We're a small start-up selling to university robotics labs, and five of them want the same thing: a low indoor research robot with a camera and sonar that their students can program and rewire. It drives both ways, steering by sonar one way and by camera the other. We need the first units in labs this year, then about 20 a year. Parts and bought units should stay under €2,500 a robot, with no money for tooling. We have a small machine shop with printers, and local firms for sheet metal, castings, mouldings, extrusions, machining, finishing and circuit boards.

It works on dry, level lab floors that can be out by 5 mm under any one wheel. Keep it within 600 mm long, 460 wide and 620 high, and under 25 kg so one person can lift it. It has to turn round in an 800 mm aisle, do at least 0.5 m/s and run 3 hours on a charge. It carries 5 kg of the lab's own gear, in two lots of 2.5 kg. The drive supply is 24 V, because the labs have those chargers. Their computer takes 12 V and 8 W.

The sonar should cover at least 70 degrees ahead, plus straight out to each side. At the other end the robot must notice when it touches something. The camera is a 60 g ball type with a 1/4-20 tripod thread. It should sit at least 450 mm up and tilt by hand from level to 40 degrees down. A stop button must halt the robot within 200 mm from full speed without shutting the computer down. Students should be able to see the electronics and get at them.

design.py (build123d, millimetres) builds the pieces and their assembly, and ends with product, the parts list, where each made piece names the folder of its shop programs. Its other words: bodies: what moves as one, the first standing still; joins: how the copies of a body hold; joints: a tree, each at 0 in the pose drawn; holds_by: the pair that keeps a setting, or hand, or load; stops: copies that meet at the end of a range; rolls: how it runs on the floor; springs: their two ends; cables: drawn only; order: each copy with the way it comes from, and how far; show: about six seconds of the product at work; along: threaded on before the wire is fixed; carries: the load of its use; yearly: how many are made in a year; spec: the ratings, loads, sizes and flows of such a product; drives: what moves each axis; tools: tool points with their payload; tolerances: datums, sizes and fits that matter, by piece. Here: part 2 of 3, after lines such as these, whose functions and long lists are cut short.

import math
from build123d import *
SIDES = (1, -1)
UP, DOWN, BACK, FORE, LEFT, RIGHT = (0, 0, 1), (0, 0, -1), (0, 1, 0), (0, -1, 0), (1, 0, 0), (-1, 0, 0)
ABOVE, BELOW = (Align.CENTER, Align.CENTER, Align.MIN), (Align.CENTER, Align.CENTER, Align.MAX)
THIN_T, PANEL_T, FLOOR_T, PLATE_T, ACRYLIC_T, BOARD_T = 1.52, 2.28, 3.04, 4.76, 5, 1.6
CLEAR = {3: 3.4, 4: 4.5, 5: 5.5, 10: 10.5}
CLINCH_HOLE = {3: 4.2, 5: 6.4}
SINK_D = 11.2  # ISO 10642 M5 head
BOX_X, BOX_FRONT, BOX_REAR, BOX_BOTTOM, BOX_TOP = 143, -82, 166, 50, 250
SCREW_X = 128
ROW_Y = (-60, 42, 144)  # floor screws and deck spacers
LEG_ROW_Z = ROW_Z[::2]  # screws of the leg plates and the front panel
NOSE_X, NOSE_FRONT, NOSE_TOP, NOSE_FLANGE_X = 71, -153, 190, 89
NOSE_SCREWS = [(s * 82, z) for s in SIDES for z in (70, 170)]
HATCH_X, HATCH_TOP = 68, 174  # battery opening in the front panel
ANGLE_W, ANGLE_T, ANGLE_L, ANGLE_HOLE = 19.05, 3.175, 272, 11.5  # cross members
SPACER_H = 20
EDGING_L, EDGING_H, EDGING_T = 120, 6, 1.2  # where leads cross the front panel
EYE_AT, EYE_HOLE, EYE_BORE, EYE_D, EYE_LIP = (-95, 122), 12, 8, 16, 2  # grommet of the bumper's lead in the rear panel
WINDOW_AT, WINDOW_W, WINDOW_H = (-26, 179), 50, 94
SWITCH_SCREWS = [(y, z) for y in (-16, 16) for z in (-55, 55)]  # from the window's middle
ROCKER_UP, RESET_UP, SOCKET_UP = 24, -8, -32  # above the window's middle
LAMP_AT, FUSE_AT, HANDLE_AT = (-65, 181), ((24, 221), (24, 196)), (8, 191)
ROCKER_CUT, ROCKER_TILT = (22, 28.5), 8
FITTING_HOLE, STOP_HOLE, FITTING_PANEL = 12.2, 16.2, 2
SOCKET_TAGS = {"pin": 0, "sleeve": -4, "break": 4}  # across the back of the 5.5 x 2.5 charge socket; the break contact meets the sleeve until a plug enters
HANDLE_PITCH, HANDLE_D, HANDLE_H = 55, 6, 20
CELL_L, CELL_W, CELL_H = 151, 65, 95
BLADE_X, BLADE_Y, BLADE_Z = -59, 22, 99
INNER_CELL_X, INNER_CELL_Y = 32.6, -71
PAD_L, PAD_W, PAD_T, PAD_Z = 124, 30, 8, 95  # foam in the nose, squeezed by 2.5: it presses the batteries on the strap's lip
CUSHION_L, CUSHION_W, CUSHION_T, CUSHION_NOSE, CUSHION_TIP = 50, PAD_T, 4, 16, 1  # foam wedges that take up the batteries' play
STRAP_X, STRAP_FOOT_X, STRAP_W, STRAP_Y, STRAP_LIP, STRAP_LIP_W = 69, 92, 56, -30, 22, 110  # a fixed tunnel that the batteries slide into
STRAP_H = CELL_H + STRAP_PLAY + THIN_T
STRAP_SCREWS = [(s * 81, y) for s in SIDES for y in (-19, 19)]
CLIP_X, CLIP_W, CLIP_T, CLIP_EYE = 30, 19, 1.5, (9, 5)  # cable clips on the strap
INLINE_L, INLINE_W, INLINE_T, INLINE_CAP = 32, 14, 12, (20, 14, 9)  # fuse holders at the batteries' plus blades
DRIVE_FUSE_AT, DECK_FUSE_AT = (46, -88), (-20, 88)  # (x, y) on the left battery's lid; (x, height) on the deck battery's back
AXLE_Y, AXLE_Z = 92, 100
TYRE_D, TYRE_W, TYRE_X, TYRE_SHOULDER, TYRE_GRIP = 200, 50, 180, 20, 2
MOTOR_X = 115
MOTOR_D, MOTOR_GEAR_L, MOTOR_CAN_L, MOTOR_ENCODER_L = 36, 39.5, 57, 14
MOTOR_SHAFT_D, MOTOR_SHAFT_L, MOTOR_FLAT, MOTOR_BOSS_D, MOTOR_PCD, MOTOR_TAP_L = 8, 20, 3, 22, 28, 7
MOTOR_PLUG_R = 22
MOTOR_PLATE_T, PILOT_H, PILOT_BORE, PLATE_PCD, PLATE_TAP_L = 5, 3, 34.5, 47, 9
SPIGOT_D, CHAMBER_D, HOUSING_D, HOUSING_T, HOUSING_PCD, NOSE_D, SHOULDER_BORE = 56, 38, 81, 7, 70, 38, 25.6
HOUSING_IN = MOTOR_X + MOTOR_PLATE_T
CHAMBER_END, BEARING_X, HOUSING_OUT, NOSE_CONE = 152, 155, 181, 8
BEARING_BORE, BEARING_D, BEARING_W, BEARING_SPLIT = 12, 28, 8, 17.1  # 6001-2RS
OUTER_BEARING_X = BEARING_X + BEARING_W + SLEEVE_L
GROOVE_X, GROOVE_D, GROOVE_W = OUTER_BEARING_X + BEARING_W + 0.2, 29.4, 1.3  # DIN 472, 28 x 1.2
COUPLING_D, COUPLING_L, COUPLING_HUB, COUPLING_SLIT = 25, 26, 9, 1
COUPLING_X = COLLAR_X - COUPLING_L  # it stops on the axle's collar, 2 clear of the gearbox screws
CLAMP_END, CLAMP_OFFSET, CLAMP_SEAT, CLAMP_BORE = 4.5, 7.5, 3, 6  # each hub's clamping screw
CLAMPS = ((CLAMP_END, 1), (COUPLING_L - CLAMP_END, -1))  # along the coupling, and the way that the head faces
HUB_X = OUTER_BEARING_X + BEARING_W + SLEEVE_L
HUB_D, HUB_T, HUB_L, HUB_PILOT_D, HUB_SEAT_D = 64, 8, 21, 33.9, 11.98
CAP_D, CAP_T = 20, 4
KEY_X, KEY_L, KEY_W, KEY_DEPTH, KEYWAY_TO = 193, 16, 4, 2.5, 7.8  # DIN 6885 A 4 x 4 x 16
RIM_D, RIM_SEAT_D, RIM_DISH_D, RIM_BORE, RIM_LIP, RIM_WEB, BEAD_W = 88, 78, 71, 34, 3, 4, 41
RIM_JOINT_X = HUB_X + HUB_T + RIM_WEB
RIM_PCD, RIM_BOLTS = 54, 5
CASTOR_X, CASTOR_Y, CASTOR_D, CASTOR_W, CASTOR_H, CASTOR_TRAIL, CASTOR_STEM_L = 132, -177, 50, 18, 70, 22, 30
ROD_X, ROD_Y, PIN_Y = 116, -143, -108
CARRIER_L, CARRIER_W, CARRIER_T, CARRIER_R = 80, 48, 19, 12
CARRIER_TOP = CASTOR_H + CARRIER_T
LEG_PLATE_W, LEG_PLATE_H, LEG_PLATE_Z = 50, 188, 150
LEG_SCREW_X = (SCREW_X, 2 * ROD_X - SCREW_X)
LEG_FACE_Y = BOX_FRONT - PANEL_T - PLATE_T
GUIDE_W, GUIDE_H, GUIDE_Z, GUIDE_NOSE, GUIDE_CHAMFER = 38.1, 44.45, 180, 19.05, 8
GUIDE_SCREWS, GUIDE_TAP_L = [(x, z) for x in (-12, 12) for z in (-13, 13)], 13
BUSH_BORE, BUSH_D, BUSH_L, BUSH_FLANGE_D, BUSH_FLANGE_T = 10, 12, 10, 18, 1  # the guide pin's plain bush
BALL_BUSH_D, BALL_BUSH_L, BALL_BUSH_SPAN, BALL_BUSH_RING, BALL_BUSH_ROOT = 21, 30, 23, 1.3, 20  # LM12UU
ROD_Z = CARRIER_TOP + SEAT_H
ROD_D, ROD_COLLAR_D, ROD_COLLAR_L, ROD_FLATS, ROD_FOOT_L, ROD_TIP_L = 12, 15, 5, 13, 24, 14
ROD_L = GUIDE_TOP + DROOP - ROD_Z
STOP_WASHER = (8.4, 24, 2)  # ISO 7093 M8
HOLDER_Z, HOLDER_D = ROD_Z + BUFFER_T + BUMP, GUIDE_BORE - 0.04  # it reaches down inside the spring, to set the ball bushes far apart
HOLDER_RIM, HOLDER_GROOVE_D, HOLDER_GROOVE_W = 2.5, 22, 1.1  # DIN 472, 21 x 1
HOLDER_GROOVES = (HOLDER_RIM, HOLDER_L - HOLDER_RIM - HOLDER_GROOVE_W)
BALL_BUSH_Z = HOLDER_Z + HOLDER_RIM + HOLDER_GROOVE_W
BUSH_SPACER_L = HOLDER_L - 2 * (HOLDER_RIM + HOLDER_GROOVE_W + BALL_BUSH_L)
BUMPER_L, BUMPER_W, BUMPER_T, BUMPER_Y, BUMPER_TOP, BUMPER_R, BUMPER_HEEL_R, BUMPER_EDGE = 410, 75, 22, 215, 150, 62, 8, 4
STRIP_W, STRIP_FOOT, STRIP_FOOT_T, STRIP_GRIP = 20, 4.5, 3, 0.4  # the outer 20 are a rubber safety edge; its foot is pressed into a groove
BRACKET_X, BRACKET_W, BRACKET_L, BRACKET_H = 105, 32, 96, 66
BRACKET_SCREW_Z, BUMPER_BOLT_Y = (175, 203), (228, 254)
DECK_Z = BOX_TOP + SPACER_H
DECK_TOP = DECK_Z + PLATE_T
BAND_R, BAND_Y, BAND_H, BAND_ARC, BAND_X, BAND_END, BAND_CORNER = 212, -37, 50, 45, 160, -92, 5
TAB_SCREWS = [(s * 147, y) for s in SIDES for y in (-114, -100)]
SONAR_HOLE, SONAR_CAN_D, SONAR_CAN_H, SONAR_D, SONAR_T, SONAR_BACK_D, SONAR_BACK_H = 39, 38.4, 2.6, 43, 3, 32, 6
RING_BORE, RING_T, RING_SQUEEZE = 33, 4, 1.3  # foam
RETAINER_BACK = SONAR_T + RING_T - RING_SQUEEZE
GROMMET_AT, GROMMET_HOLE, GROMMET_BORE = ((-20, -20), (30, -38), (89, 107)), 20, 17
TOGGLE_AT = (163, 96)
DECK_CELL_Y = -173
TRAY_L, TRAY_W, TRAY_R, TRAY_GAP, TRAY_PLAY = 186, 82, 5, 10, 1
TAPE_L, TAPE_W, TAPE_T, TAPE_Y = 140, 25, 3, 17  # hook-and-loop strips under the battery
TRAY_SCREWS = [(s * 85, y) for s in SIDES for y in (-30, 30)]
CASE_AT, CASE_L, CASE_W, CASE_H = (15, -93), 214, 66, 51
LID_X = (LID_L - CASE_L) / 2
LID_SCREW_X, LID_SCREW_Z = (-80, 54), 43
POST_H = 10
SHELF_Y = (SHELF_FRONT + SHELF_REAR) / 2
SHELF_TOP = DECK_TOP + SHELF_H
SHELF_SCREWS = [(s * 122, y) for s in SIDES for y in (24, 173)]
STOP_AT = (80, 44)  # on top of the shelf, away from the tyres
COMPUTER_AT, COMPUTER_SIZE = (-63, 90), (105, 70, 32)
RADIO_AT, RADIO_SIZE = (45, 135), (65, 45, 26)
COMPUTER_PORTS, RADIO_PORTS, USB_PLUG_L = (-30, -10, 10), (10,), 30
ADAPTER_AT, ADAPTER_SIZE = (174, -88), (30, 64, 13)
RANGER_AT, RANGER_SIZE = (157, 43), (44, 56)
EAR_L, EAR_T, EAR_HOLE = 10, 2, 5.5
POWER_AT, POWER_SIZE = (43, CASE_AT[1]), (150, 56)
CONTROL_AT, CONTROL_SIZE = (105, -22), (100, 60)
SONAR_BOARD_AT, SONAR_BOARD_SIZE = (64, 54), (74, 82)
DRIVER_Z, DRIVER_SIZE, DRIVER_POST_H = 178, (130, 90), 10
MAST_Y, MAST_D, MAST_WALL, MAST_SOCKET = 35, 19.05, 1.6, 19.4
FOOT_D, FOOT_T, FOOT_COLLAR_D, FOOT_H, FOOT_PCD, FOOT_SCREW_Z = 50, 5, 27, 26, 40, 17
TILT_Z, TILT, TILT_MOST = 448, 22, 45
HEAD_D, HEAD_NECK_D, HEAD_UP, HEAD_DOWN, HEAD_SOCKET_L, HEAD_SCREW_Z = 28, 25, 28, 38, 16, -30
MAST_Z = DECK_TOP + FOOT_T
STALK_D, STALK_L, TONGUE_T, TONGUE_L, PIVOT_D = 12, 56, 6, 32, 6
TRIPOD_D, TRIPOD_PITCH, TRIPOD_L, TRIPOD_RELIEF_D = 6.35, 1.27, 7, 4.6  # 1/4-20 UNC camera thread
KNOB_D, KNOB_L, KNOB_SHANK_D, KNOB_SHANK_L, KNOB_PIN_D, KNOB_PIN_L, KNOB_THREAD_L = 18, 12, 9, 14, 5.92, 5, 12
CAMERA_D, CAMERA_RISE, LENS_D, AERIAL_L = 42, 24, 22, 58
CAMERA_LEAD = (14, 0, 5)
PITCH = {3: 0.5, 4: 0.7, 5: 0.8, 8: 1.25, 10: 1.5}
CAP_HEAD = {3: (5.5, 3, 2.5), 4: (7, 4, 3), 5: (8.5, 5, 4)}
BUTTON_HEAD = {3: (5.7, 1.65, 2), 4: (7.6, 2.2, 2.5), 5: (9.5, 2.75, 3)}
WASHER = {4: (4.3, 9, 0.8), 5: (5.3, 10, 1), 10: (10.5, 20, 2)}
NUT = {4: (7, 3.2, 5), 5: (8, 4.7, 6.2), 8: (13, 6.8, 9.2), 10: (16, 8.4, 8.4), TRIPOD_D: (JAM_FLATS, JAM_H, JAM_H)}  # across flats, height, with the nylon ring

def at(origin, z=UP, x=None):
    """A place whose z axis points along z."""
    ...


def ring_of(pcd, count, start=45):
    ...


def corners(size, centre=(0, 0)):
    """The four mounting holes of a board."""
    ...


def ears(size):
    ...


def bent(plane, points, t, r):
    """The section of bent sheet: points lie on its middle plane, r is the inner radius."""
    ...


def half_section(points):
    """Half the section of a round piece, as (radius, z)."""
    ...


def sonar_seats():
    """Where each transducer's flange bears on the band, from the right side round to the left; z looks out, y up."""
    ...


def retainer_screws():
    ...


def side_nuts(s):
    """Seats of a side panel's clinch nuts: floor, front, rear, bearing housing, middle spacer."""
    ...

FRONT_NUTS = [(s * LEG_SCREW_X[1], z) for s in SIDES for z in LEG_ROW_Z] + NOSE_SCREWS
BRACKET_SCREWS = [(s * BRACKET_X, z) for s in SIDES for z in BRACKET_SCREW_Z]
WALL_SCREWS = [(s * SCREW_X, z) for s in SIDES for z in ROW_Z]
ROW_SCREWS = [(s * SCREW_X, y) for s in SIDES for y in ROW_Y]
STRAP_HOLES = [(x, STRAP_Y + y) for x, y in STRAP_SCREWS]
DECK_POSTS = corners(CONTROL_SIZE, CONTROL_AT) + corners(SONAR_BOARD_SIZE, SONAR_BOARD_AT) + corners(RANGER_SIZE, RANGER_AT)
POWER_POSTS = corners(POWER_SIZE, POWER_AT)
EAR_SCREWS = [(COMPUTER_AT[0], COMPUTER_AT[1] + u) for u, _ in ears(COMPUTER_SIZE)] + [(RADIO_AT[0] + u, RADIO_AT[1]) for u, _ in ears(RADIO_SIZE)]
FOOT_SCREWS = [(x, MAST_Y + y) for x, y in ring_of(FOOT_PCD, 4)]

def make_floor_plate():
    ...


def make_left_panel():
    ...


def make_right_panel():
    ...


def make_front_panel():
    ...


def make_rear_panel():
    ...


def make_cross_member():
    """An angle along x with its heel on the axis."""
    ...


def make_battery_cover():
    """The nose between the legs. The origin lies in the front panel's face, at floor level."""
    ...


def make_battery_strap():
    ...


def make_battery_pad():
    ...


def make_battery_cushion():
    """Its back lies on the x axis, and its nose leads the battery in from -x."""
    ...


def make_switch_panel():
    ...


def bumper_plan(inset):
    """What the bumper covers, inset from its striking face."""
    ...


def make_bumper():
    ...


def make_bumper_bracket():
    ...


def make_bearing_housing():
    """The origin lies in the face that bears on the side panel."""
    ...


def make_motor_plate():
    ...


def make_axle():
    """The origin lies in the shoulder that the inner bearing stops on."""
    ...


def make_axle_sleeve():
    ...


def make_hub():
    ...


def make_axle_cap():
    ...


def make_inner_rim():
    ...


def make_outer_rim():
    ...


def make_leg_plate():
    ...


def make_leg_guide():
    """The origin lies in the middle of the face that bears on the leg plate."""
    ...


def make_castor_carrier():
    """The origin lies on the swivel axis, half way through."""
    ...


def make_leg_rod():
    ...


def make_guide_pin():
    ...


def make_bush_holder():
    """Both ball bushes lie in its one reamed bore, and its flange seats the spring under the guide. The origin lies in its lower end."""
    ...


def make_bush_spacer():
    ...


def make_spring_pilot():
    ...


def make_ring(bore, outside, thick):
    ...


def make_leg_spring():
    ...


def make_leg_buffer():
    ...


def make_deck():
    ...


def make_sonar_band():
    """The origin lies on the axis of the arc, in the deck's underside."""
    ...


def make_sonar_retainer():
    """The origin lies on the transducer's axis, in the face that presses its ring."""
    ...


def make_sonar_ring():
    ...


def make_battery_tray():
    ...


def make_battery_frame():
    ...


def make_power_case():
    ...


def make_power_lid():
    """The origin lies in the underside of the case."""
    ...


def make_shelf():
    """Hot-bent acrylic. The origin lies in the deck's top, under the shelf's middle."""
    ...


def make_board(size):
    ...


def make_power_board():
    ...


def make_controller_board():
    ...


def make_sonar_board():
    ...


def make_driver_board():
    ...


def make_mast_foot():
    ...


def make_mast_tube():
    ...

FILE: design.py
def make_tilt_knob():
    """The origin lies in the shoulder that presses the stalk."""
    pin, tip, top = KNOB_PIN_D / 2, -KNOB_PIN_L - KNOB_THREAD_L, KNOB_SHANK_L + KNOB_L
    with BuildPart() as knob:
        revolve(half_section([(0, tip), (2.5, tip), (2.5, -KNOB_PIN_L), (pin, -KNOB_PIN_L), (pin, 0), (KNOB_SHANK_D / 2, 0), (KNOB_SHANK_D / 2, KNOB_SHANK_L),
                              (KNOB_D / 2, KNOB_SHANK_L), (KNOB_D / 2, top), (0, top)]), Axis.Z)  # M5
        chamfer(knob.edges().filter_by(GeomType.CIRCLE).group_by(SortBy.RADIUS)[-1], 1)
        chamfer(knob.edges().filter_by(GeomType.CIRCLE).group_by(Axis.Z)[0], 0.6)
    return knob.part


# ---------------------------------------------------------------- Standard parts

def key_socket(z, across):
    with BuildSketch(Plane.XY.offset(z)) as socket:
        RegularPolygon(across / 2, 6, major_radius=False)
    return socket.sketch


def make_cap_screw(d, length):
    head, high, key = CAP_HEAD[d]
    with BuildPart() as screw:
        Cylinder(head / 2, high, align=ABOVE)
        chamfer(screw.edges().group_by(Axis.Z)[-1], d / 10)
        Cylinder(d / 2, length, align=BELOW)
        extrude(key_socket(high, key), -0.55 * high, mode=Mode.SUBTRACT)
    return screw.part


def make_button_screw(d, length):
    head, high, key = BUTTON_HEAD[d]
    with BuildPart() as screw:
        with BuildSketch(Plane.XZ):
            with BuildLine():
                Polyline((0.7 * key, high), (0, high), (0, -length), (d / 2, -length), (d / 2, 0), (head / 2, 0), (head / 2, 0.15 * high))
                RadiusArc((0.7 * key, high), (head / 2, 0.15 * high), 0.6 * head)
            make_face()
        revolve(axis=Axis.Z)
        extrude(key_socket(high, key), -0.6 * high, mode=Mode.SUBTRACT)
    return screw.part


def make_sunk_screw(length):
    with BuildPart() as screw:
        revolve(half_section([(0, 0), (SINK_D / 2, 0), (2.5, 2.5 - SINK_D / 2), (2.5, -length), (0, -length)]), Axis.Z)
        extrude(key_socket(0, 3), -2, mode=Mode.SUBTRACT)
    return screw.part


def make_tapping_screw():
    with BuildPart() as screw:
        revolve(half_section([(0, 2.4), (1.8, 2.4), (2.75, 1.4), (2.75, 0), (1.45, 0), (1.45, -7.2), (0.3, -9.5), (0, -9.5)]), Axis.Z)
        with Locations((0, 0, 2.4)), PolarLocations(0, 2, 0, 180):
            Box(3, 0.7, 2.4, mode=Mode.SUBTRACT)
    return screw.part


def make_nut(d, nylon=False):
    across, high, whole = NUT[d]
    with BuildPart() as nut:
        Cylinder(0.58 * across, high, align=ABOVE)
        chamfer(nut.edges().filter_by(GeomType.CIRCLE), 0.07 * across)
        extrude(key_socket(0, across), high, mode=Mode.INTERSECT)
        if nylon:
            Cylinder(0.46 * across, whole, align=ABOVE)
        Hole(d / 2)
    return nut.part


def make_clinch_nut(d):
    body, high = {3: (6.3, 1.5), 5: (8.7, 2)}[d]
    with BuildPart() as nut:
        Cylinder(body / 2, high, align=ABOVE)
        Cylinder(CLINCH_HOLE[d] / 2, 0.9, align=BELOW)
        Hole(d / 2)
    return nut.part


def make_standoff(d, across, high, stud, deep):
    undercut = 1.5 * PITCH[d]
    with BuildPart() as standoff:
        Cylinder(0.59 * across, high, align=ABOVE)
        chamfer(standoff.edges().filter_by(GeomType.CIRCLE), 0.08 * across)
        with BuildSketch():
            RegularPolygon(across / 2, 6, major_radius=False, rotation=30)
        extrude(amount=high, mode=Mode.INTERSECT)
        with Locations((0, 0, high)):
            Cylinder(d / 2, deep, align=BELOW, mode=Mode.SUBTRACT)
        Cylinder(d / 2 - 0.65 * PITCH[d], undercut, align=BELOW)
        with Locations((0, 0, -undercut)):
            Cylinder(d / 2, stud - undercut, align=BELOW)
        chamfer(standoff.edges().group_by(Axis.Z)[0], 0.6 * PITCH[d])
    return standoff.part


def make_panel_nut(across, high, turn=0):
    """The nut of a 12 mm fitting, behind a 2 mm panel whose face is z = 0."""
    with BuildPart() as nut:
        with BuildSketch(Plane.XY.offset(-FITTING_PANEL)):
            RegularPolygon(across / 2, 6, major_radius=False, rotation=turn)
            Circle(6.03, mode=Mode.SUBTRACT)
        extrude(amount=-high)
    return nut.part


def make_bush():
    with BuildPart() as bush:
        Cylinder(BUSH_D / 2, BUSH_L - BUSH_FLANGE_T, align=BELOW)
        chamfer(bush.edges().group_by(Axis.Z)[0], 0.5)
        Cylinder(BUSH_FLANGE_D / 2, BUSH_FLANGE_T, align=ABOVE)
        Hole(BUSH_BORE / 2)
    return bush.part


def make_ball_bush():
    with BuildPart() as bush:
        Cylinder(BALL_BUSH_D / 2, BALL_BUSH_L, align=ABOVE)
        chamfer(bush.edges().filter_by(GeomType.CIRCLE), 0.4)
        with Locations(*[(0, 0, (BALL_BUSH_L + s * (BALL_BUSH_SPAN - BALL_BUSH_RING)) / 2) for s in SIDES]):
            Cylinder(BALL_BUSH_D, BALL_BUSH_RING, mode=Mode.SUBTRACT)
            Cylinder(BALL_BUSH_ROOT / 2, BALL_BUSH_RING)
        Hole(ROD_D / 2 + 0.02)
    return bush.part


def make_bearing_ring(bore, outside, edge):
    """edge: 0 rounds the bore's edges, -1 the outer ones."""
    with BuildPart() as ring:
        add(make_ring(bore, outside, BEARING_W))
        fillet(ring.edges().filter_by(GeomType.CIRCLE).group_by(SortBy.RADIUS)[edge], 0.3)
    return ring.part


def make_key():
    with BuildPart() as key:
        with BuildSketch():
            SlotOverall(KEY_L, KEY_W)
        extrude(amount=KEY_W)
        chamfer(key.faces().sort_by(Axis.Z)[0].edges() + key.faces().sort_by(Axis.Z)[-1].edges(), 0.2)
    return key.part


def make_circlip(groove, thick):
    r = groove / 2
    with BuildPart() as clip:
        with BuildSketch():
            Circle(r)
            with Locations((0, -0.04 * r)):
                Circle(0.84 * r, mode=Mode.SUBTRACT)
            with Locations(*[(s * 0.32 * r, -0.76 * r) for s in SIDES]):
                Circle(0.15 * r)
                Circle(0.07 * r, mode=Mode.SUBTRACT)
            Rectangle(0.37 * r, groove, align=(Align.CENTER, Align.MAX), mode=Mode.SUBTRACT)
        extrude(amount=thick)
    return clip.part


def make_lead_grommet():
    with BuildPart() as grommet:
        with Locations((0, 0, EYE_LIP / 2), (0, 0, -PANEL_T - EYE_LIP / 2)):
            Cylinder(EYE_D / 2, EYE_LIP)
        fillet(grommet.edges().filter_by(GeomType.CIRCLE), 0.8)
        Cylinder(EYE_HOLE / 2, PANEL_T, align=BELOW)
        Hole(EYE_BORE / 2)
    return grommet.part


def make_cable_clip():
    """The leads pass along y."""
    with BuildPart() as clip:
        with BuildSketch():
            RectangleRounded(CLIP_W, CLIP_W, 2)
        extrude(amount=CLIP_T)
        Box(CLIP_EYE[0] + 2 * CLIP_T, 6, CLIP_EYE[1] + 2 * CLIP_T, align=ABOVE)
        fillet(clip.edges().filter_by(Axis.Y).group_by(Axis.Z)[-1], CLIP_T)
        with Locations((0, 0, CLIP_T)):
            Box(CLIP_EYE[0], CLIP_W, CLIP_EYE[1], align=ABOVE, mode=Mode.SUBTRACT)
    return clip.part


def make_battery_tape():  # the hook and the loop strip as one
    with BuildPart() as tape:
        Box(TAPE_L, TAPE_W, TAPE_T, align=ABOVE)
    return tape.part


def make_grommet():
    r, barb = GROMMET_HOLE / 2 - 0.05, -PLATE_T - 0.1
    with BuildPart() as grommet:
        revolve(half_section([(GROMMET_BORE / 2, 1.5), (r + 2, 1.5), (r + 2, 0), (r, 0), (r, barb), (r + 0.45, barb), (r - 0.4, barb - 2.5), (GROMMET_BORE / 2, barb - 2.5)]), Axis.Z)
        fillet(grommet.edges().filter_by(GeomType.CIRCLE).group_by(Axis.Z)[-1], 0.7)
        with Locations((0, 0, -1)), PolarLocations(r, 4, 45):
            Box(5, 1.5, 2 * PLATE_T, align=BELOW, mode=Mode.SUBTRACT)  # slits between the four fingers
    return grommet.part


def make_edging():
    """The origin lies on the middle of the sheet's edge."""
    with BuildPart() as edging:
        with BuildSketch(Plane.YZ) as section:
            with Locations((0, EDGING_T)):
                Rectangle(PANEL_T + 2 * EDGING_T, EDGING_H, align=(Align.CENTER, Align.MAX))
            fillet(section.vertices().group_by(Axis.Y)[-1], EDGING_T)
            Rectangle(PANEL_T, EDGING_H, align=(Align.CENTER, Align.MAX), mode=Mode.SUBTRACT)
        extrude(amount=EDGING_L / 2, both=True)
    return edging.part


# ---------------------------------------------------------------- Bought units

def make_gearbox():
    with BuildPart() as box:
        Cylinder(MOTOR_D / 2, MOTOR_GEAR_L, align=BELOW)
        chamfer(box.edges().filter_by(GeomType.CIRCLE), 0.4)
        Cylinder(MOTOR_BOSS_D / 2, 2.5, align=ABOVE)
        with Locations(*ring_of(MOTOR_PCD, 4)):
            Cylinder(1.5, MOTOR_TAP_L, align=BELOW, mode=Mode.SUBTRACT)
        Cylinder(MOTOR_SHAFT_D / 2 + 0.1, 2 * MOTOR_TAP_L, mode=Mode.SUBTRACT)
    return box.part


def make_motor():
    """The can, the encoder's cap on its tail, and the six-way plug on the cap's side."""
    with BuildPart() as motor:
        Cylinder(MOTOR_D / 2 - 0.1, MOTOR_CAN_L, align=BELOW)
        fillet(motor.edges().group_by(Axis.Z)[0], 1)
        with Locations((0, 0, -MOTOR_CAN_L - MOTOR_ENCODER_L / 2)):
            Cylinder(MOTOR_D / 2 - 2, MOTOR_ENCODER_L)
            Box(MOTOR_PLUG_R, 15, 6, align=(Align.MIN, Align.CENTER, Align.CENTER))
    return motor.part


def make_motor_shaft():
    with BuildPart() as shaft:
        Cylinder(MOTOR_SHAFT_D / 2, MOTOR_SHAFT_L, align=ABOVE)
        Cylinder(MOTOR_SHAFT_D / 2, MOTOR_TAP_L, align=BELOW)
        chamfer(shaft.edges().group_by(Axis.Z)[-1], 0.4)
        with Locations((MOTOR_FLAT, 0, MOTOR_SHAFT_L)):
            Box(MOTOR_SHAFT_D, MOTOR_SHAFT_D, 15, align=(Align.MIN, Align.CENTER, Align.MAX), mode=Mode.SUBTRACT)
    return shaft.part


def make_coupling():  # both hubs and the spider as one solid
    with BuildPart() as coupling:
        Cylinder(COUPLING_D / 2, COUPLING_L, align=ABOVE)
        chamfer(coupling.edges().filter_by(GeomType.CIRCLE), 0.5)
        with BuildSketch():  # D bore
            Circle(MOTOR_SHAFT_D / 2)
            with Locations((MOTOR_FLAT, 0)):
                Rectangle(MOTOR_SHAFT_D, MOTOR_SHAFT_D, align=(Align.MIN, Align.CENTER), mode=Mode.SUBTRACT)
        extrude(amount=COUPLING_L, mode=Mode.SUBTRACT)
        with Locations((0, 0, COUPLING_L / 2)), PolarLocations(COUPLING_D / 2, 6):
            Box(2, 3, 7, mode=Mode.SUBTRACT)  # the spider's arms between the jaws
        for z, way in CLAMPS:
            with Locations((0, 0, z)):
                Box(COUPLING_SLIT, COUPLING_D, COUPLING_HUB, align=(Align.CENTER, Align.MIN, Align.CENTER), mode=Mode.SUBTRACT)
            with Locations(at((way * CLAMP_SEAT, CLAMP_OFFSET, z), (way, 0, 0))):
                Cylinder(CLAMP_BORE / 2, COUPLING_D, align=ABOVE, mode=Mode.SUBTRACT)
                Cylinder(CLEAR[3] / 2, CLAMP_SEAT, align=BELOW, mode=Mode.SUBTRACT)
                Cylinder(1.5, COUPLING_D, align=BELOW, mode=Mode.SUBTRACT)  # M3
    return coupling.part


def make_safety_edge():  # its hollow and the contact strips in it are left out
    """A rubber bow round the bumper. It gives 12 and closes its contact within the first 3."""
    with BuildPart() as strip:
        extrude(bumper_plan(0), BUMPER_T, dir=DOWN)
        fillet(strip.edges().filter_by(Axis.Z).group_by(Axis.Y)[0], BUMPER_HEEL_R)
        fillet(strip.edges().group_by(Axis.Z)[-1] + strip.edges().group_by(Axis.Z)[0], BUMPER_EDGE)
        extrude(bumper_plan(STRIP_W), BUMPER_T, dir=DOWN, mode=Mode.SUBTRACT)
        with BuildSketch(Plane.XY.offset(-BUMPER_T / 2)):
            add(bumper_plan(STRIP_W))
            add(bumper_plan(STRIP_W + STRIP_FOOT), mode=Mode.SUBTRACT)
        extrude(amount=(STRIP_FOOT_T + STRIP_GRIP) / 2, both=True)
    return strip.part


def make_battery_fuse():
    """An in-line holder, lying flat. Its lead runs along x, and its cap pulls off along y."""
    with BuildPart() as holder:
        Box(INLINE_L, INLINE_W, INLINE_T, align=ABOVE)
        fillet(holder.edges().filter_by(Axis.X), 2)
        with Locations((0, INLINE_W / 2, INLINE_T / 2)):
            Box(*INLINE_CAP, align=(Align.CENTER, Align.MIN, Align.CENTER))
        fillet(holder.edges().filter_by(Axis.Z).group_by(Axis.Y)[-1], 2)
    return holder.part


def make_tyre():
    bead, lip, side = RIM_SEAT_D / 2 - TYRE_GRIP / 2, RIM_D / 2 + 0.5, TYRE_W / 2
    with BuildPart() as tyre:
        with BuildSketch(Plane.XZ) as section:
            Polygon((bead, -BEAD_W / 2), (lip, -BEAD_W / 2), (lip + 6, -side), (TYRE_D / 2, -side), (TYRE_D / 2, side), (lip + 6, side), (lip, BEAD_W / 2), (bead, BEAD_W / 2), align=None)
            fillet(section.vertices().group_by(Axis.X)[-1], TYRE_SHOULDER)
            fillet(section.vertices().group_by(Axis.X)[2], 10)
            with Locations(*[(TYRE_D / 2 - abs(z) / 10, z) for z in (-11, -3.7, 3.7, 11)]):
                Circle(1.2, mode=Mode.SUBTRACT)  # ribbed tread
        revolve(axis=Axis.Z)
    return tyre.part


def make_castor_head():
    with BuildPart() as head:
        Cylinder(18, 4, align=BELOW)
        fillet(head.edges().sort_by(Axis.Z)[-1], 2)
        Cylinder(6, 8.4, align=BELOW)
        with Locations((0, 0, -6.4)):
            Cylinder(8.5, 2, align=BELOW)  # the king pin's riveted end
        Cylinder(5, CASTOR_STEM_L, align=ABOVE)
        chamfer(head.edges().sort_by(Axis.Z)[-1], 1)
    return head.part


def make_castor_fork():
    top, gap, t, axle = -4.2, CASTOR_W + 4, 2, CASTOR_D / 2 - CASTOR_H
    with BuildPart() as fork:
        with BuildSketch(Plane.XY.offset(top)):
            Circle(18)
            Rectangle(25, gap + 2 * t)
        extrude(amount=-t)
        with BuildSketch(*[Plane.XZ.offset(s * (gap + t) / 2) for s in SIDES]):
            with Locations((0, top - t / 2)):
                Rectangle(25, t)
            with Locations((CASTOR_TRAIL, axle)):
                Circle(8)
            make_hull()
        extrude(amount=t / 2, both=True)
        with Locations(at((CASTOR_TRAIL, 0, axle), BACK)):
            Cylinder(5, gap + 2 * t + 5)  # the axle's heads
            Cylinder(5, gap, mode=Mode.SUBTRACT)
            Cylinder(3, gap)
        Cylinder(6.1, 13, mode=Mode.SUBTRACT)
    return fork.part


def make_castor_wheel():
    with BuildPart() as wheel:
        Cylinder(CASTOR_D / 2, CASTOR_W)
        fillet(wheel.edges().filter_by(GeomType.CIRCLE), 4)
        Hole(18)
        Cylinder(18, CASTOR_W / 2)
        Cylinder(7, CASTOR_W + 3.6)
        Hole(3.1)
    return wheel.part


def make_battery():
    with BuildPart() as case:
        with BuildSketch():
            RectangleRounded(CELL_L - 1, CELL_W - 1, 3)
        extrude(amount=CELL_H - 12)
        with BuildSketch(Plane.XY.offset(CELL_H - 12)):  # the lid
            RectangleRounded(CELL_L, CELL_W, 3)
        extrude(amount=12)
        chamfer(case.edges().group_by(Axis.Z)[-1], 1)
        with BuildSketch(Plane.XY.offset(CELL_H)):  # seam of the valve cover
            with Locations((10, 0)):
                RectangleRounded(112, 26, 4)
                RectangleRounded(110, 24, 3, mode=Mode.SUBTRACT)
        extrude(amount=-0.5, mode=Mode.SUBTRACT)
    return case.part


def make_battery_blade():
    with BuildPart() as blade:
        extrude(bent(Plane.XZ, [(-13, CELL_H - BLADE_Z + 0.4), (-8, CELL_H - BLADE_Z + 0.4), (-8, 0), (3, 0)], 0.8, 0.8), 3.15, both=True)
    return blade.part


def make_transducer():
    with BuildPart() as can:
        Cylinder(SONAR_CAN_D / 2, SONAR_CAN_H, align=ABOVE)
        fillet(can.edges().group_by(Axis.Z)[-1], 0.8)
        Cylinder(SONAR_D / 2, SONAR_T, align=BELOW)
        Cylinder(SONAR_BACK_D / 2, SONAR_T + SONAR_BACK_H, align=BELOW)
        with BuildSketch(Plane.XY.offset(SONAR_CAN_H)):  # the perforated face
            for k in range(4):
                with PolarLocations(5 * k, 6 * k or 1):
                    Circle(1.6)
        extrude(amount=-1, mode=Mode.SUBTRACT)
        with Locations((0, 0, -SONAR_T - SONAR_BACK_H)), GridLocations(3, 0, 2, 1):
            Box(0.5, 2.8, 3, align=BELOW)  # terminals
    return can.part


def make_eared_case(size, ports):
    """The computer's or the radio's case: ribbed top, two fixing ears, sockets in one long side."""
    with BuildPart() as case:
        with BuildSketch():
            RectangleRounded(size[0], size[1], 4)
        extrude(amount=size[2])
        chamfer(case.edges().group_by(Axis.Z)[-1], 1.5)
        with BuildSketch():
            RectangleRounded(size[0] + 2 * EAR_L, 16, 3)
            with Locations(*ears(size)):
                Circle(CLEAR[3] / 2, mode=Mode.SUBTRACT)
        extrude(amount=EAR_T)
        with Locations((0, 0, size[2])), GridLocations(0, 6, 1, size[1] // 8):
            Box(size[0] - 16, 2, 2, mode=Mode.SUBTRACT)
        with Locations(*[(x, -size[1] / 2, size[2] / 2) for x in ports]):
            Box(13, 2, 6, mode=Mode.SUBTRACT)
    return case.part


def make_adapter():
    with BuildPart() as adapter:
        with BuildSketch():
            RectangleRounded(*ADAPTER_SIZE[:2], 5)
        extrude(amount=ADAPTER_SIZE[2])
        fillet(adapter.edges().group_by(Axis.Z)[-1], 3)
        with Locations((0, 0, ADAPTER_SIZE[2])), GridLocations(0, 6, 1, 6):
            Box(18, 2, 1.2, mode=Mode.SUBTRACT)  # grip
    return adapter.part


def make_ranger_parts():
    """Transformer, chips and plugs of the ranging module."""
    with BuildPart() as parts:
        with Locations((8, 12)):
            Box(12, 12, 13, align=ABOVE)
        with Locations((6, -12), (6, -2)):
            Box(20, 6.5, 4, align=ABOVE)
        with Locations((-14, -8), (-14, 10)):
            Box(6, 13, 7, align=ABOVE)
    return parts.part


def make_camera():
    with BuildPart() as camera:
        with Locations((0, 0, CAMERA_RISE)):
            Sphere(CAMERA_D / 2)
        Cylinder(8, 8, align=ABOVE)
        with Locations(at((0, 0, CAMERA_RISE), BACK)):
            Cylinder(LENS_D / 2, CAMERA_D / 2 + 3, align=ABOVE)
            Cylinder(3.5, CAMERA_D / 2 + 10, align=BELOW)  # the aerial's socket
            Cylinder(1.8, CAMERA_D / 2 + AERIAL_L, align=BELOW)
        with Locations(CAMERA_LEAD):
            Cylinder(3, 10, align=ABOVE)  # the lead's sleeve
        Cylinder(TRIPOD_D / 2, TRIPOD_L + 2, align=ABOVE, mode=Mode.SUBTRACT)
    return camera.part


def make_camera_lens():
    with BuildPart() as lens:
        Cylinder(LENS_D / 2 - 3, 2, align=ABOVE)
        fillet(lens.edges().group_by(Axis.Z)[-1], 1.5)
    return lens.part


def make_stop_body():
    with BuildPart() as body:
        Cylinder(10, 5, align=ABOVE)
        fillet(body.edges().group_by(Axis.Z)[-1], 1.2)
        Cylinder(8, 9.5, align=BELOW)
        with Locations((0, 0, 5)):
            Hole(6.7, 5)
    return body.part


def make_stop_head():
    with BuildPart() as head:
        with Locations((0, 0, 13)):
            Cylinder(15, 14, align=ABOVE)
        fillet(head.edges().group_by(Axis.Z)[-1], 7)
        fillet(head.edges().group_by(Axis.Z)[0], 1.5)
        with Locations((0, 0, 4.2)):
            Cylinder(6.55, 10, align=ABOVE)
    return head.part


def make_stop_nut():
    with BuildPart() as nut:
        with Locations((0, 0, -FITTING_PANEL - 2)):
            Cylinder(10, 4)
            with PolarLocations(10, 12):
                Cylinder(1, 4, mode=Mode.SUBTRACT)
            Cylinder(8, 4, mode=Mode.SUBTRACT)
    return nut.part


def make_stop_contacts():
    with BuildPart() as contacts:
        with Locations((0, 0, -9.5)):
            Box(20, 20, 6, align=BELOW)
        fillet(contacts.edges().filter_by(Axis.Z), 2)
        with Locations((0, 0, -15.5)), GridLocations(8.8, 0, 2, 1):
            Box(8.5, 17.8, 12.5, align=BELOW)
        with Locations((0, 0, -28)), GridLocations(8.8, 13.3, 2, 2):
            Box(2.8, 0.5, 6, align=BELOW)
    return contacts.part


def make_rocker_housing():
    with BuildPart() as housing:
        Box(31, 25, 2.2, align=ABOVE)
        fillet(housing.edges().filter_by(Axis.Z), 1)
        Box(28.2, 21.7, 17, align=BELOW)
        with BuildSketch(Plane.XZ):  # snap wedges
            Polygon((14.05, -0.8), (14.05, -11), (14.8, -3.4), align=None)
            mirror(about=Plane.YZ)
        extrude(amount=4.8, both=True)
        with Locations((0, 0, -5.6)):
            Box(26.2, 20.3, 10, align=ABOVE, mode=Mode.SUBTRACT)
        with Locations(at((0, 0, 1.1), BACK)):
            Cylinder(0.65, 21.2, mode=Mode.SUBTRACT)
        with Locations((5, 0, -17)), GridLocations(10, 11, 2, 2):
            Box(0.8, 6.3, 9, align=BELOW)
    return housing.part


def make_rocker():
    with BuildPart() as rocker:
        with BuildSketch(Plane.XZ):
            with Locations(Location((0, 1.1), ROCKER_TILT)):
                Circle(12.95)
                Polygon((0, 1.4), (-12.95, 3.22), (-12.95, -2), (12.95, -2), (12.95, 3.22), align=None, mode=Mode.INTERSECT)
        extrude(amount=10, both=True)
        with Locations(at((0, 0, 1.1), BACK)):
            Cylinder(0.6, 21.1)
    return rocker.part


def make_barrel(head_d, head_h, length, well=None, tags=True):
    """The body of a 12 mm panel fitting, with two tags behind."""
    with BuildPart() as body:
        Cylinder(head_d / 2, head_h, align=ABOVE)
        chamfer(body.edges().group_by(Axis.Z)[-1], 0.6)
        Cylinder(6, length, align=BELOW)
        if tags:
            with Locations((0, 0, -length)), GridLocations(5, 0, 2, 1):
                Box(0.5, 2.2, 5, align=BELOW)
        if well:
            with Locations((0, 0, head_h)):
                Hole(well[0] / 2, well[1])
    return body.part


def make_socket_body():
    with BuildPart() as body:
        Cylinder(6, 14, align=BELOW)
        Box(12, 11, 28, mode=Mode.INTERSECT)
        Cylinder(6.9, 2, align=ABOVE)
        chamfer(body.edges().group_by(Axis.Z)[-1], 0.5)
        with Locations((0, 0, 2)):
            Hole(3.15, 10)
    return body.part


def make_socket_contacts():
    with BuildPart() as contacts:
        with Locations((0, 0, -8)):
            Cylinder(1.225, 9, align=ABOVE)
        fillet(contacts.edges().group_by(Axis.Z)[-1], 0.7)
        with Locations(*[(0, y, -14) for y in SOCKET_TAGS.values()]):
            Box(2.2, 0.4, 4.5, align=BELOW)
        with Locations(at((0, 0, -16.9), BACK)):
            Hole(0.6)
    return contacts.part


def make_button(d, foot, top, edge):
    with BuildPart() as button:
        with Locations((0, 0, foot)):
            Cylinder(d / 2, top - foot, align=ABOVE)
        fillet(button.edges().group_by(Axis.Z)[-1], edge)
    return button.part


def make_toggle_case():
    with BuildPart() as case:
        Box(29, 17.5, 20, align=BELOW)
        Cylinder(6, 12, align=ABOVE)
        with Locations((0, 0, 12)):
            Hole(4.4, 9)
        with Locations((-9.5, 0, -20), (0, 0, -20)):
            Box(0.8, 6.3, 8, align=BELOW)
    return case.part


def make_toggle_lever():
    with BuildPart() as lever:
        Sphere(4.3)
        Cone(2, 3, 19, align=ABOVE)
        with Locations((0, 0, 19)):
            Sphere(3)
    return lever.part


def make_handle():
    with BuildPart() as handle:
        with BuildLine(Plane.XZ) as path:
            FilletPolyline(*[(s * HANDLE_PITCH / 2, z) for s, z in ((-1, 0), (-1, HANDLE_H), (1, HANDLE_H), (1, 0))], radius=8)
        with BuildSketch():
            with Locations((-HANDLE_PITCH / 2, 0)):
                Circle(HANDLE_D / 2)
        sweep(path=path.line)
        with GridLocations(HANDLE_PITCH, 0, 2, 1):
            Cylinder(1.5, 7, align=ABOVE, mode=Mode.SUBTRACT)
    return handle.part


# ---------------------------------------------------------------- Places

def axle_at(s, x, y=0, z=0):
    """A station on the axle line: z points outward, x up."""
    return at((s * x, AXLE_Y, AXLE_Z), (s, 0, 0), UP) * Pos(y, z)


def left_wall(spot, depth=0):
    """A place on the left panel, depth behind its face: z points outward, x up."""
    return at((BOX_X - depth, *spot), LEFT, UP)


def switch_at(up, depth=0):
    return left_wall((WINDOW_AT[0], WINDOW_AT[1] + up), PANEL_T + depth)


def rod_at(s, z, way=UP, y=ROD_Y):
    return at((s * ROD_X, y, z), way)


def castor_at(s, z=CASTOR_H):
    return at((s * CASTOR_X, CASTOR_Y, z), UP, FORE)


def on_deck(spot, high=0):
    return Pos(*spot, DECK_TOP + high)


FLIP = Rot(180, 0, 0)
SONARS = sonar_seats()
CELLS = [*[at((s * INNER_CELL_X, INNER_CELL_Y, BOX_BOTTOM), UP, BACK) for s in SIDES], on_deck((0, DECK_CELL_Y), ACRYLIC_T + TAPE_T)]
DRIVE_FUSE = at((*DRIVE_FUSE_AT, BOX_BOTTOM + CELL_H), UP, BACK)
DECK_FUSE = CELLS[2] * at((DECK_FUSE_AT[0], CELL_W / 2, DECK_FUSE_AT[1]), BACK, LEFT)
EYE = at((EYE_AT[0], BOX_REAR + PANEL_T, EYE_AT[1]), BACK)
DRIVER = at((0, BOX_REAR + PANEL_T - DRIVER_POST_H, DRIVER_Z), FORE, LEFT)
POWER, CONTROL, SONAR_BOARD, RANGER = on_deck(POWER_AT, THIN_T + POST_H), on_deck(CONTROL_AT, POST_H), on_deck(SONAR_BOARD_AT, POST_H), on_deck(RANGER_AT, POST_H)
COMPUTER, RADIO = on_deck(COMPUTER_AT) * Rot(0, 0, 90), on_deck(RADIO_AT) * Rot(0, 0, 180)
TOGGLE = Pos(*TOGGLE_AT, DECK_Z) * Rot(0, 0, 90)
STOP = Pos(*STOP_AT, SHELF_TOP) * Rot(0, 0, 90)
PIVOT = Pos(0, MAST_Y, TILT_Z)
STALK = PIVOT * Rot(-TILT, 0, 0)
CAMERA = STALK * Pos(0, 0, STALK_L)
TRAY_POSTS = [(x, DECK_CELL_Y + y) for x, y in TRAY_SCREWS]
LID_SCREWS = [(CASE_AT[0] + x, s) for s in SIDES for x in LID_SCREW_X]
BUMPER_BOLTS = [(s * BRACKET_X, y) for s in SIDES for y in BUMPER_BOLT_Y]

if __name__ == "__main__":
    m3x6, m4x10, m4x16, m4x25, m5x8, m5x12, m5x16 = (make_button_screw(*size) for size in ((3, 6), (4, 10), (4, 16), (4, 25), (5, 8), (5, 12), (5, 16)))
    cap3, cap4, cap5, sunk12, sunk16 = make_cap_screw(3, 10), make_cap_screw(4, 12), make_cap_screw(5, 35), make_sunk_screw(12), make_sunk_screw(16)
    washer4, washer5, washer10, stop_washer = (make_ring(*size) for size in (*WASHER.values(), STOP_WASHER))
    lock4, lock5, lock8, nut10 = make_nut(4, True), make_nut(5, True), make_nut(8, True), make_nut(10)
    clinch3, clinch5, clinch_post = make_clinch_nut(3), make_clinch_nut(5), make_ring(3, CLINCH_HOLE[3], DRIVER_POST_H)
    spacer, post, tray_spacer = make_standoff(5, 8, SPACER_H, 8, 10), make_standoff(3, 5.5, POST_H, 6, 6), make_ring(4.3, 8, TRAY_GAP)
    inner_ring, outer_ring = make_bearing_ring(BEARING_BORE, BEARING_SPLIT, 0), make_bearing_ring(BEARING_SPLIT + 0.2, BEARING_D, -1)
    tapping, bush, ball_bush, key, grommet, clip, tape = make_tapping_screw(), make_bush(), make_ball_bush(), make_key(), make_grommet(), make_cable_clip(), make_battery_tape()
    circlip, bush_circlip = make_circlip(GROOVE_D, 1.2), make_circlip(HOLDER_GROOVE_D, 1)
    gearbox, motor, motor_shaft, coupling, tyre = make_gearbox(), make_motor(), make_motor_shaft(), make_coupling(), make_tyre()
    housing, motor_plate, axle, sleeve, hub = make_bearing_housing(), make_motor_plate(), make_axle(), make_axle_sleeve(), make_hub()
    inner_rim, outer_rim, cross_member, bracket = make_inner_rim(), make_outer_rim(), make_cross_member(), make_bumper_bracket()
    leg_plate, guide, carrier, rod, pin = make_leg_plate(), make_leg_guide(), make_castor_carrier(), make_leg_rod(), make_guide_pin()
    pilot, holder, bush_spacer, spring, buffer = make_spring_pilot(), make_bush_holder(), make_bush_spacer(), make_leg_spring(), make_leg_buffer()
    castor_head, castor_fork, castor_wheel = make_castor_head(), make_castor_fork(), make_castor_wheel()
    transducer, sonar_ring, retainer, battery, blade = make_transducer(), make_sonar_ring(), make_sonar_retainer(), make_battery(), make_battery_blade()
    fuse_holder, panel_nut, axle_cap, edging, battery_fuse = make_barrel(15, 10, 26), make_panel_nut(14, 3), make_axle_cap(), make_edging(), make_battery_fuse()
    cushion = make_battery_cushion()
    assembly = Compound(children=[
        Pos(0, 0, BOX_BOTTOM - FLOOR_T) * make_floor_plate(),  # Floor plate-1
        Pos(BOX_X, 0, 0) * make_left_panel(),  # Left panel-1
        Pos(-BOX_X, 0, 0) * make_right_panel(),  # Right panel-1
        at((0, BOX_FRONT, 0), FORE, LEFT) * make_front_panel(),  # Front panel-1
        at((0, BOX_REAR + PANEL_T, 0), FORE, LEFT) * make_rear_panel(),  # Rear panel-1
        *[at((0, y - s * ANGLE_HOLE, BOX_TOP - PANEL_T), DOWN, (-s, 0, 0)) * cross_member for s, y in zip(SIDES, ROW_Y[::2])],  # Cross member
        *[at((x, BOX_FRONT - PANEL_T / 2, z), way, LEFT) * edging for x, z, way in ((0, HATCH_TOP, DOWN), (GROMMET_AT[1][0], BOX_TOP, UP))],  # Edging
        *[Pos(s * BOX_X, 0, 0) * place * clinch5 for s in SIDES for place in side_nuts(s)],  # Side clinch nut

        *[at((x, BOX_FRONT, z), BACK) * clinch5 for x, z in FRONT_NUTS],  # Front clinch nut
        *[at((x, BOX_REAR, z), FORE) * clinch5 for x, z in BRACKET_SCREWS],  # Rear clinch nut
        *[at((s * SCREW_X, y, BOX_TOP - PANEL_T - ANGLE_T), DOWN) * clinch5 for y in ROW_Y[::2] for s in SIDES],  # Member clinch nut
        *[at((x, y, BOX_BOTTOM - FLOOR_T), DOWN) * m5x8 for x, y in ROW_SCREWS],  # Floor screw
        *[at((x, y, BOX_BOTTOM - FLOOR_T), DOWN) * m5x12 for x, y in STRAP_HOLES],  # Strap screw
        *[at((x, BOX_REAR + PANEL_T, z), BACK) * m5x8 for x, z in WALL_SCREWS],  # Rear screw
        *[Pos(x, y, BOX_TOP) * spacer for x, y in ROW_SCREWS],  # Deck spacer
        Pos(0, BOX_FRONT - PANEL_T, 0) * make_battery_cover(),  # Battery cover-1
        *[at((x, BOX_FRONT - PANEL_T - THIN_T, z), FORE) * m5x8 for x, z in NOSE_SCREWS],  # Cover screw
        Pos(0, STRAP_Y, BOX_BOTTOM) * make_battery_strap(),  # Battery strap-1
        at((0, NOSE_FRONT + THIN_T, PAD_Z), BACK, LEFT) * make_battery_pad(),  # Battery pad-1
        *[at((s * (STRAP_X - THIN_T), STRAP_Y, PAD_Z - s * CUSHION_W / 2), (0, 0, s), BACK) * cushion for s in SIDES],  # Battery cushion
        *[at((s * INNER_CELL_X + CUSHION_W / 2, STRAP_Y, BOX_BOTTOM + STRAP_H - THIN_T), RIGHT, BACK) * cushion for s in SIDES],  # Battery cushion
        *[Pos(s * CLIP_X, STRAP_Y, BOX_BOTTOM + STRAP_H) * clip for s in SIDES],  # Cable clip
        *[Pos(x, STRAP_Y + y, BOX_BOTTOM + THIN_T) * clinch5 for x, y in STRAP_SCREWS],  # Strap clinch nut
        *[place * battery for place in CELLS],  # Battery
        *[place * Pos(BLADE_X, s * BLADE_Y, BLADE_Z) * blade for place in CELLS for s in SIDES],  # Battery terminal
        DRIVE_FUSE * battery_fuse,  # Drive battery fuse-1
        DECK_FUSE * battery_fuse,  # Deck battery fuse-1
        *[at((s * BRACKET_X, BOX_REAR + PANEL_T, BUMPER_TOP), UP, LEFT) * bracket for s in SIDES],  # Bumper bracket
        *[at((x, BOX_REAR + PANEL_T + PLATE_T, z), BACK) * m5x12 for x, z in BRACKET_SCREWS],  # Bracket screw
        Pos(0, BUMPER_Y, BUMPER_TOP) * make_bumper(),  # Bumper-1
        Pos(0, BUMPER_Y, BUMPER_TOP) * make_safety_edge(),  # Safety edge-1
        EYE * make_lead_grommet(),  # Lead grommet-1
        *[Pos(x, y, BUMPER_TOP + PLATE_T) * cap5 for x, y in BUMPER_BOLTS],  # Bumper bolt
        *[at((x, y, BUMPER_TOP - BUMPER_T), DOWN) * washer5 for x, y in BUMPER_BOLTS],  # Bumper washer
        *[at((x, y, BUMPER_TOP - BUMPER_T - WASHER[5][2]), DOWN) * lock5 for x, y in BUMPER_BOLTS],  # Bumper nut

        at((BOX_X - PANEL_T - THIN_T, *WINDOW_AT), LEFT, BACK) * make_switch_panel(),  # Switch panel-1
        *[at((BOX_X - PANEL_T - THIN_T, WINDOW_AT[0] + y, WINDOW_AT[1] + z), RIGHT) * clinch3 for y, z in SWITCH_SCREWS],  # Switch panel nut
        *[left_wall((WINDOW_AT[0] + y, WINDOW_AT[1] + z)) * m3x6 for y, z in SWITCH_SCREWS],  # Switch panel screw
        switch_at(ROCKER_UP) * make_rocker_housing(),  # Main switch-1
        switch_at(ROCKER_UP) * make_rocker(),  # Main switch rocker-1
        switch_at(RESET_UP) * make_barrel(14, 1.5, 18, (9.2, 4.1)),  # Reset switch-1
        switch_at(RESET_UP) * make_button(9, -1, 1.8, 0.25),  # Reset button-1
        switch_at(RESET_UP, THIN_T - FITTING_PANEL) * panel_nut,  # Reset switch nut-1
        switch_at(SOCKET_UP) * make_socket_body(),  # Charge socket-1
        switch_at(SOCKET_UP) * make_socket_contacts(),  # Charge socket contacts-1
        switch_at(SOCKET_UP, THIN_T - FITTING_PANEL) * make_panel_nut(14, 4.3, 30),  # Charge socket nut-1
        left_wall(LAMP_AT) * make_barrel(14, 2, 24, (8, 4), tags=False),  # Drive lamp-1
        left_wall(LAMP_AT) * make_button(7.94, -2, 3.5, 1.4),  # Drive lamp lens-1
        left_wall(LAMP_AT, PANEL_T - FITTING_PANEL) * make_panel_nut(15, 2.5),  # Drive lamp nut-1
        *[left_wall(spot) * fuse_holder for spot in FUSE_AT],  # Fuse holder
        *[left_wall(spot, PANEL_T - FITTING_PANEL) * panel_nut for spot in FUSE_AT],  # Fuse holder nut
        STOP * make_stop_body(),  # Emergency stop body-1
        STOP * make_stop_head(),  # Emergency stop head-1
        STOP * Pos(0, 0, FITTING_PANEL - ACRYLIC_T) * make_stop_nut(),  # Emergency stop nut-1
        STOP * make_stop_contacts(),  # Emergency stop contacts-1
        left_wall(HANDLE_AT) * make_handle(),  # Guard handle-1
        *[left_wall(HANDLE_AT, PANEL_T) * Pos(s * HANDLE_PITCH / 2, 0) * FLIP * m3x6 for s in SIDES],  # Handle screw
        *[DRIVER * Pos(x, y, -DRIVER_POST_H) * clinch_post for x, y in corners(DRIVER_SIZE)],  # Clinch standoff
        DRIVER * make_driver_board(),  # Driver board-1
        *[DRIVER * Pos(x, y, BOARD_T) * m3x6 for x, y in corners(DRIVER_SIZE)],  # Driver board screw

        *[axle_at(s, BOX_X) * housing for s in SIDES],  # Bearing housing
        *[axle_at(s, BOX_X + HOUSING_T, *p) * m5x12 for s in SIDES for p in ring_of(HOUSING_PCD, 4)],  # Housing screw
        *[axle_at(s, MOTOR_X) * motor_plate for s in SIDES],  # Motor plate
        *[axle_at(s, MOTOR_X, *p) * FLIP * cap4 for s in SIDES for p in ring_of(PLATE_PCD, 4)],  # Motor plate screw
        *[axle_at(s, MOTOR_X) * gearbox for s in SIDES],  # Gearbox
        *[axle_at(s, MOTOR_X - MOTOR_GEAR_L) * motor for s in SIDES],  # Motor with encoder
        *[axle_at(s, MOTOR_X) * motor_shaft for s in SIDES],  # Gearbox shaft
        *[axle_at(s, HOUSING_IN, *p) * cap3 for s in SIDES for p in ring_of(MOTOR_PCD, 4)],  # Gearbox screw
        *[axle_at(s, COUPLING_X) * coupling for s in SIDES],  # Coupling
        *[axle_at(s, COUPLING_X + z) * at((way * CLAMP_SEAT, CLAMP_OFFSET, 0), (way, 0, 0)) * cap3 for s in SIDES for z, way in CLAMPS],  # Coupling screw
        *[axle_at(s, BEARING_X) * axle for s in SIDES],  # Axle
        *[axle_at(s, x) * inner_ring for s in SIDES for x in (BEARING_X, OUTER_BEARING_X)],  # Bearing inner ring
        *[axle_at(s, x) * outer_ring for s in SIDES for x in (BEARING_X, OUTER_BEARING_X)],  # Bearing outer ring
        *[axle_at(s, x + BEARING_W) * sleeve for s in SIDES for x in (BEARING_X, OUTER_BEARING_X)],  # Axle sleeve
        *[axle_at(s, GROOVE_X + 0.05) * circlip for s in SIDES],  # Circlip
        *[axle_at(s, KEY_X) * at((BEARING_BORE / 2 - KEY_DEPTH, 0, 0), LEFT, UP) * key for s in SIDES],  # Key
        *[axle_at(s, HUB_X) * hub for s in SIDES],  # Hub
        *[axle_at(s, HUB_X + HUB_L) * axle_cap for s in SIDES],  # Axle cap
        *[axle_at(s, HUB_X + HUB_L + CAP_T) * sunk16 for s in SIDES],  # Axle screw
        *[axle_at(s, RIM_JOINT_X) * FLIP * inner_rim for s in SIDES],  # Inner rim
        *[axle_at(s, RIM_JOINT_X) * outer_rim for s in SIDES],  # Outer rim
        *[axle_at(s, TYRE_X) * tyre for s in SIDES],  # Tyre
        *[axle_at(s, RIM_JOINT_X + RIM_WEB, *p) * washer5 for s in SIDES for p in ring_of(RIM_PCD, RIM_BOLTS, 0)],  # Wheel washer
        *[axle_at(s, RIM_JOINT_X + RIM_WEB + WASHER[5][2], *p) * m5x16 for s in SIDES for p in ring_of(RIM_PCD, RIM_BOLTS, 0)],  # Wheel bolt

        *[at((s * ROD_X, LEG_FACE_Y, LEG_PLATE_Z), BACK, RIGHT) * leg_plate for s in SIDES],  # Leg plate
        *[at((s * x, LEG_FACE_Y, z), FORE) * m5x12 for s in SIDES for x in LEG_SCREW_X for z in LEG_ROW_Z],  # Leg screw
        *[Pos(s * ROD_X, LEG_FACE_Y, GUIDE_Z + GUIDE_H / 2) * guide for s in SIDES],  # Leg guide
        *[at((s * ROD_X + x, LEG_FACE_Y + PLATE_T, GUIDE_Z + GUIDE_H / 2 + z), BACK) * sunk16 for s in SIDES for x, z in GUIDE_SCREWS],  # Guide screw
        *[rod_at(s, GUIDE_Z, DOWN, PIN_Y) * bush for s in SIDES],  # Guide bush
        *[rod_at(s, HOLDER_Z) * holder for s in SIDES],  # Bush holder
        *[rod_at(s, BALL_BUSH_Z + z) * ball_bush for s in SIDES for z in (0, BALL_BUSH_L + BUSH_SPACER_L)],  # Ball bush
        *[rod_at(s, BALL_BUSH_Z + BALL_BUSH_L) * bush_spacer for s in SIDES],  # Bush spacer
        *[rod_at(s, HOLDER_Z + z + 0.05) * bush_circlip for s in SIDES for z in HOLDER_GROOVES],  # Bush circlip
        *[at((s * CASTOR_X, CASTOR_Y, CASTOR_H + CARRIER_T / 2), (0, 0, s), (s, 0, 0)) * carrier for s in SIDES],  # Castor carrier
        *[rod_at(s, ROD_Z) * rod for s in SIDES],  # Leg rod
        *[rod_at(s, CARRIER_TOP, UP, PIN_Y) * pin for s in SIDES],  # Guide pin
        *[rod_at(s, CARRIER_TOP) * pilot for s in SIDES],  # Spring pilot
        *[rod_at(s, CARRIER_TOP) * spring for s in SIDES],  # Leg spring
        *[rod_at(s, ROD_Z) * buffer for s in SIDES],  # Leg buffer
        *[rod_at(s, ROD_Z + ROD_L) * stop_washer for s in SIDES],  # Rod washer
        *[rod_at(s, ROD_Z + ROD_L + STOP_WASHER[2]) * lock8 for s in SIDES],  # Rod locknut
        *[castor_at(s) * castor_head for s in SIDES],  # Castor head
        *[castor_at(s) * castor_fork for s in SIDES],  # Castor fork
        *[castor_at(s, CASTOR_D / 2) * at((CASTOR_TRAIL, 0, 0), BACK) * castor_wheel for s in SIDES],  # Castor wheel
        *[castor_at(s, CARRIER_TOP) * washer10 for s in SIDES],  # Castor washer
        *[castor_at(s, CARRIER_TOP + WASHER[10][2]) * nut10 for s in SIDES],  # Castor nut

        Pos(0, 0, DECK_Z) * make_deck(),  # Deck-1
        *[on_deck(spot) * sunk12 for spot in ROW_SCREWS],  # Deck screw
        *[on_deck(spot) * grommet for spot in GROMMET_AT],  # Grommet
        Pos(0, BAND_Y, DECK_Z) * make_sonar_band(),  # Sonar band-1
        *[place * transducer for place in SONARS],  # Sonar transducer
        *[place * Pos(0, 0, -SONAR_T - RING_T + RING_SQUEEZE / 2) * sonar_ring for place in SONARS],  # Sonar ring
        *[place * Pos(0, 0, -RETAINER_BACK) * retainer for place in SONARS],  # Sonar retainer
        *[at((x, y, DECK_Z - THIN_T), DOWN) * m3x6 for x, y in TAB_SCREWS + retainer_screws()],  # Sonar screw
        TOGGLE * make_toggle_case(),  # Logic switch-1
        TOGGLE * Pos(0, 0, 7.8) * Rot(0, -13, 0) * make_toggle_lever(),  # Logic switch lever-1
        TOGGLE * Pos(0, 0, PLATE_T + 3 + FITTING_PANEL) * panel_nut,  # Logic switch nut-1

        on_deck((0, DECK_CELL_Y)) * make_battery_tray(),  # Battery tray-1
        *[on_deck((0, DECK_CELL_Y + s * TAPE_Y), ACRYLIC_T) * tape for s in SIDES],  # Battery tape
        on_deck((0, DECK_CELL_Y), ACRYLIC_T + TRAY_GAP) * make_battery_frame(),  # Battery frame-1
        *[on_deck(spot, ACRYLIC_T) * tray_spacer for spot in TRAY_POSTS],  # Tray spacer
        *[on_deck(spot, 2 * ACRYLIC_T + TRAY_GAP) * washer4 for spot in TRAY_POSTS],  # Tray washer
        *[on_deck(spot, 2 * ACRYLIC_T + TRAY_GAP + WASHER[4][2]) * m4x25 for spot in TRAY_POSTS],  # Tray screw
        on_deck(CASE_AT) * make_power_case(),  # Power case-1
        on_deck(CASE_AT) * Pos(LID_X, 0) * make_power_lid(),  # Power lid-1
        *[at((x, CASE_AT[1] + s * (CASE_W / 2 - THIN_T), DECK_TOP + LID_SCREW_Z), (0, -s, 0)) * clinch3 for x, s in LID_SCREWS],  # Case clinch nut
        *[at((x, CASE_AT[1] + s * (CASE_W / 2 + THIN_T), DECK_TOP + LID_SCREW_Z), (0, s, 0)) * m3x6 for x, s in LID_SCREWS],  # Lid screw
        *[on_deck(spot, THIN_T) * post for spot in POWER_POSTS],  # Board standoff
        *[on_deck(spot) * post for spot in DECK_POSTS],  # Board standoff
        *[on_deck(spot, THIN_T + POST_H + BOARD_T) * m3x6 for spot in POWER_POSTS],  # Board screw
        *[on_deck(spot, POST_H + BOARD_T) * m3x6 for spot in DECK_POSTS],  # Board screw
        POWER * make_power_board(),  # Power board-1
        CONTROL * make_controller_board(),  # Controller board-1
        SONAR_BOARD * make_sonar_board(),  # Sonar board-1
        RANGER * make_board(RANGER_SIZE),  # Ranging module-1
        RANGER * Pos(0, 0, BOARD_T) * make_ranger_parts(),  # Ranging module parts-1
        COMPUTER * make_eared_case(COMPUTER_SIZE, COMPUTER_PORTS),  # Computer-1
        RADIO * make_eared_case(RADIO_SIZE, RADIO_PORTS),  # Radio-1
        *[on_deck(spot, EAR_T) * m3x6 for spot in EAR_SCREWS],  # Ear screw
        on_deck(ADAPTER_AT) * make_adapter(),  # Serial adapter-1

        on_deck((0, SHELF_Y)) * make_shelf(),  # Shelf-1
        *[on_deck(spot, ACRYLIC_T) * washer4 for spot in SHELF_SCREWS],  # Shelf washer
        *[on_deck(spot, ACRYLIC_T + WASHER[4][2]) * m4x10 for spot in SHELF_SCREWS],  # Shelf screw
        on_deck((0, MAST_Y)) * make_mast_foot(),  # Mast foot-1
        *[on_deck(spot, FOOT_T) * washer4 for spot in FOOT_SCREWS],  # Foot washer
        *[on_deck(spot, FOOT_T + WASHER[4][2]) * m4x10 for spot in FOOT_SCREWS],  # Foot screw
        Pos(0, MAST_Y, MAST_Z) * make_mast_tube(),  # Mast tube-1
        *[at((0.5 - HEAD_NECK_D / 2, MAST_Y, z), RIGHT) * tapping for z in (DECK_TOP + FOOT_SCREW_Z, TILT_Z + HEAD_SCREW_Z)],  # Mast screw
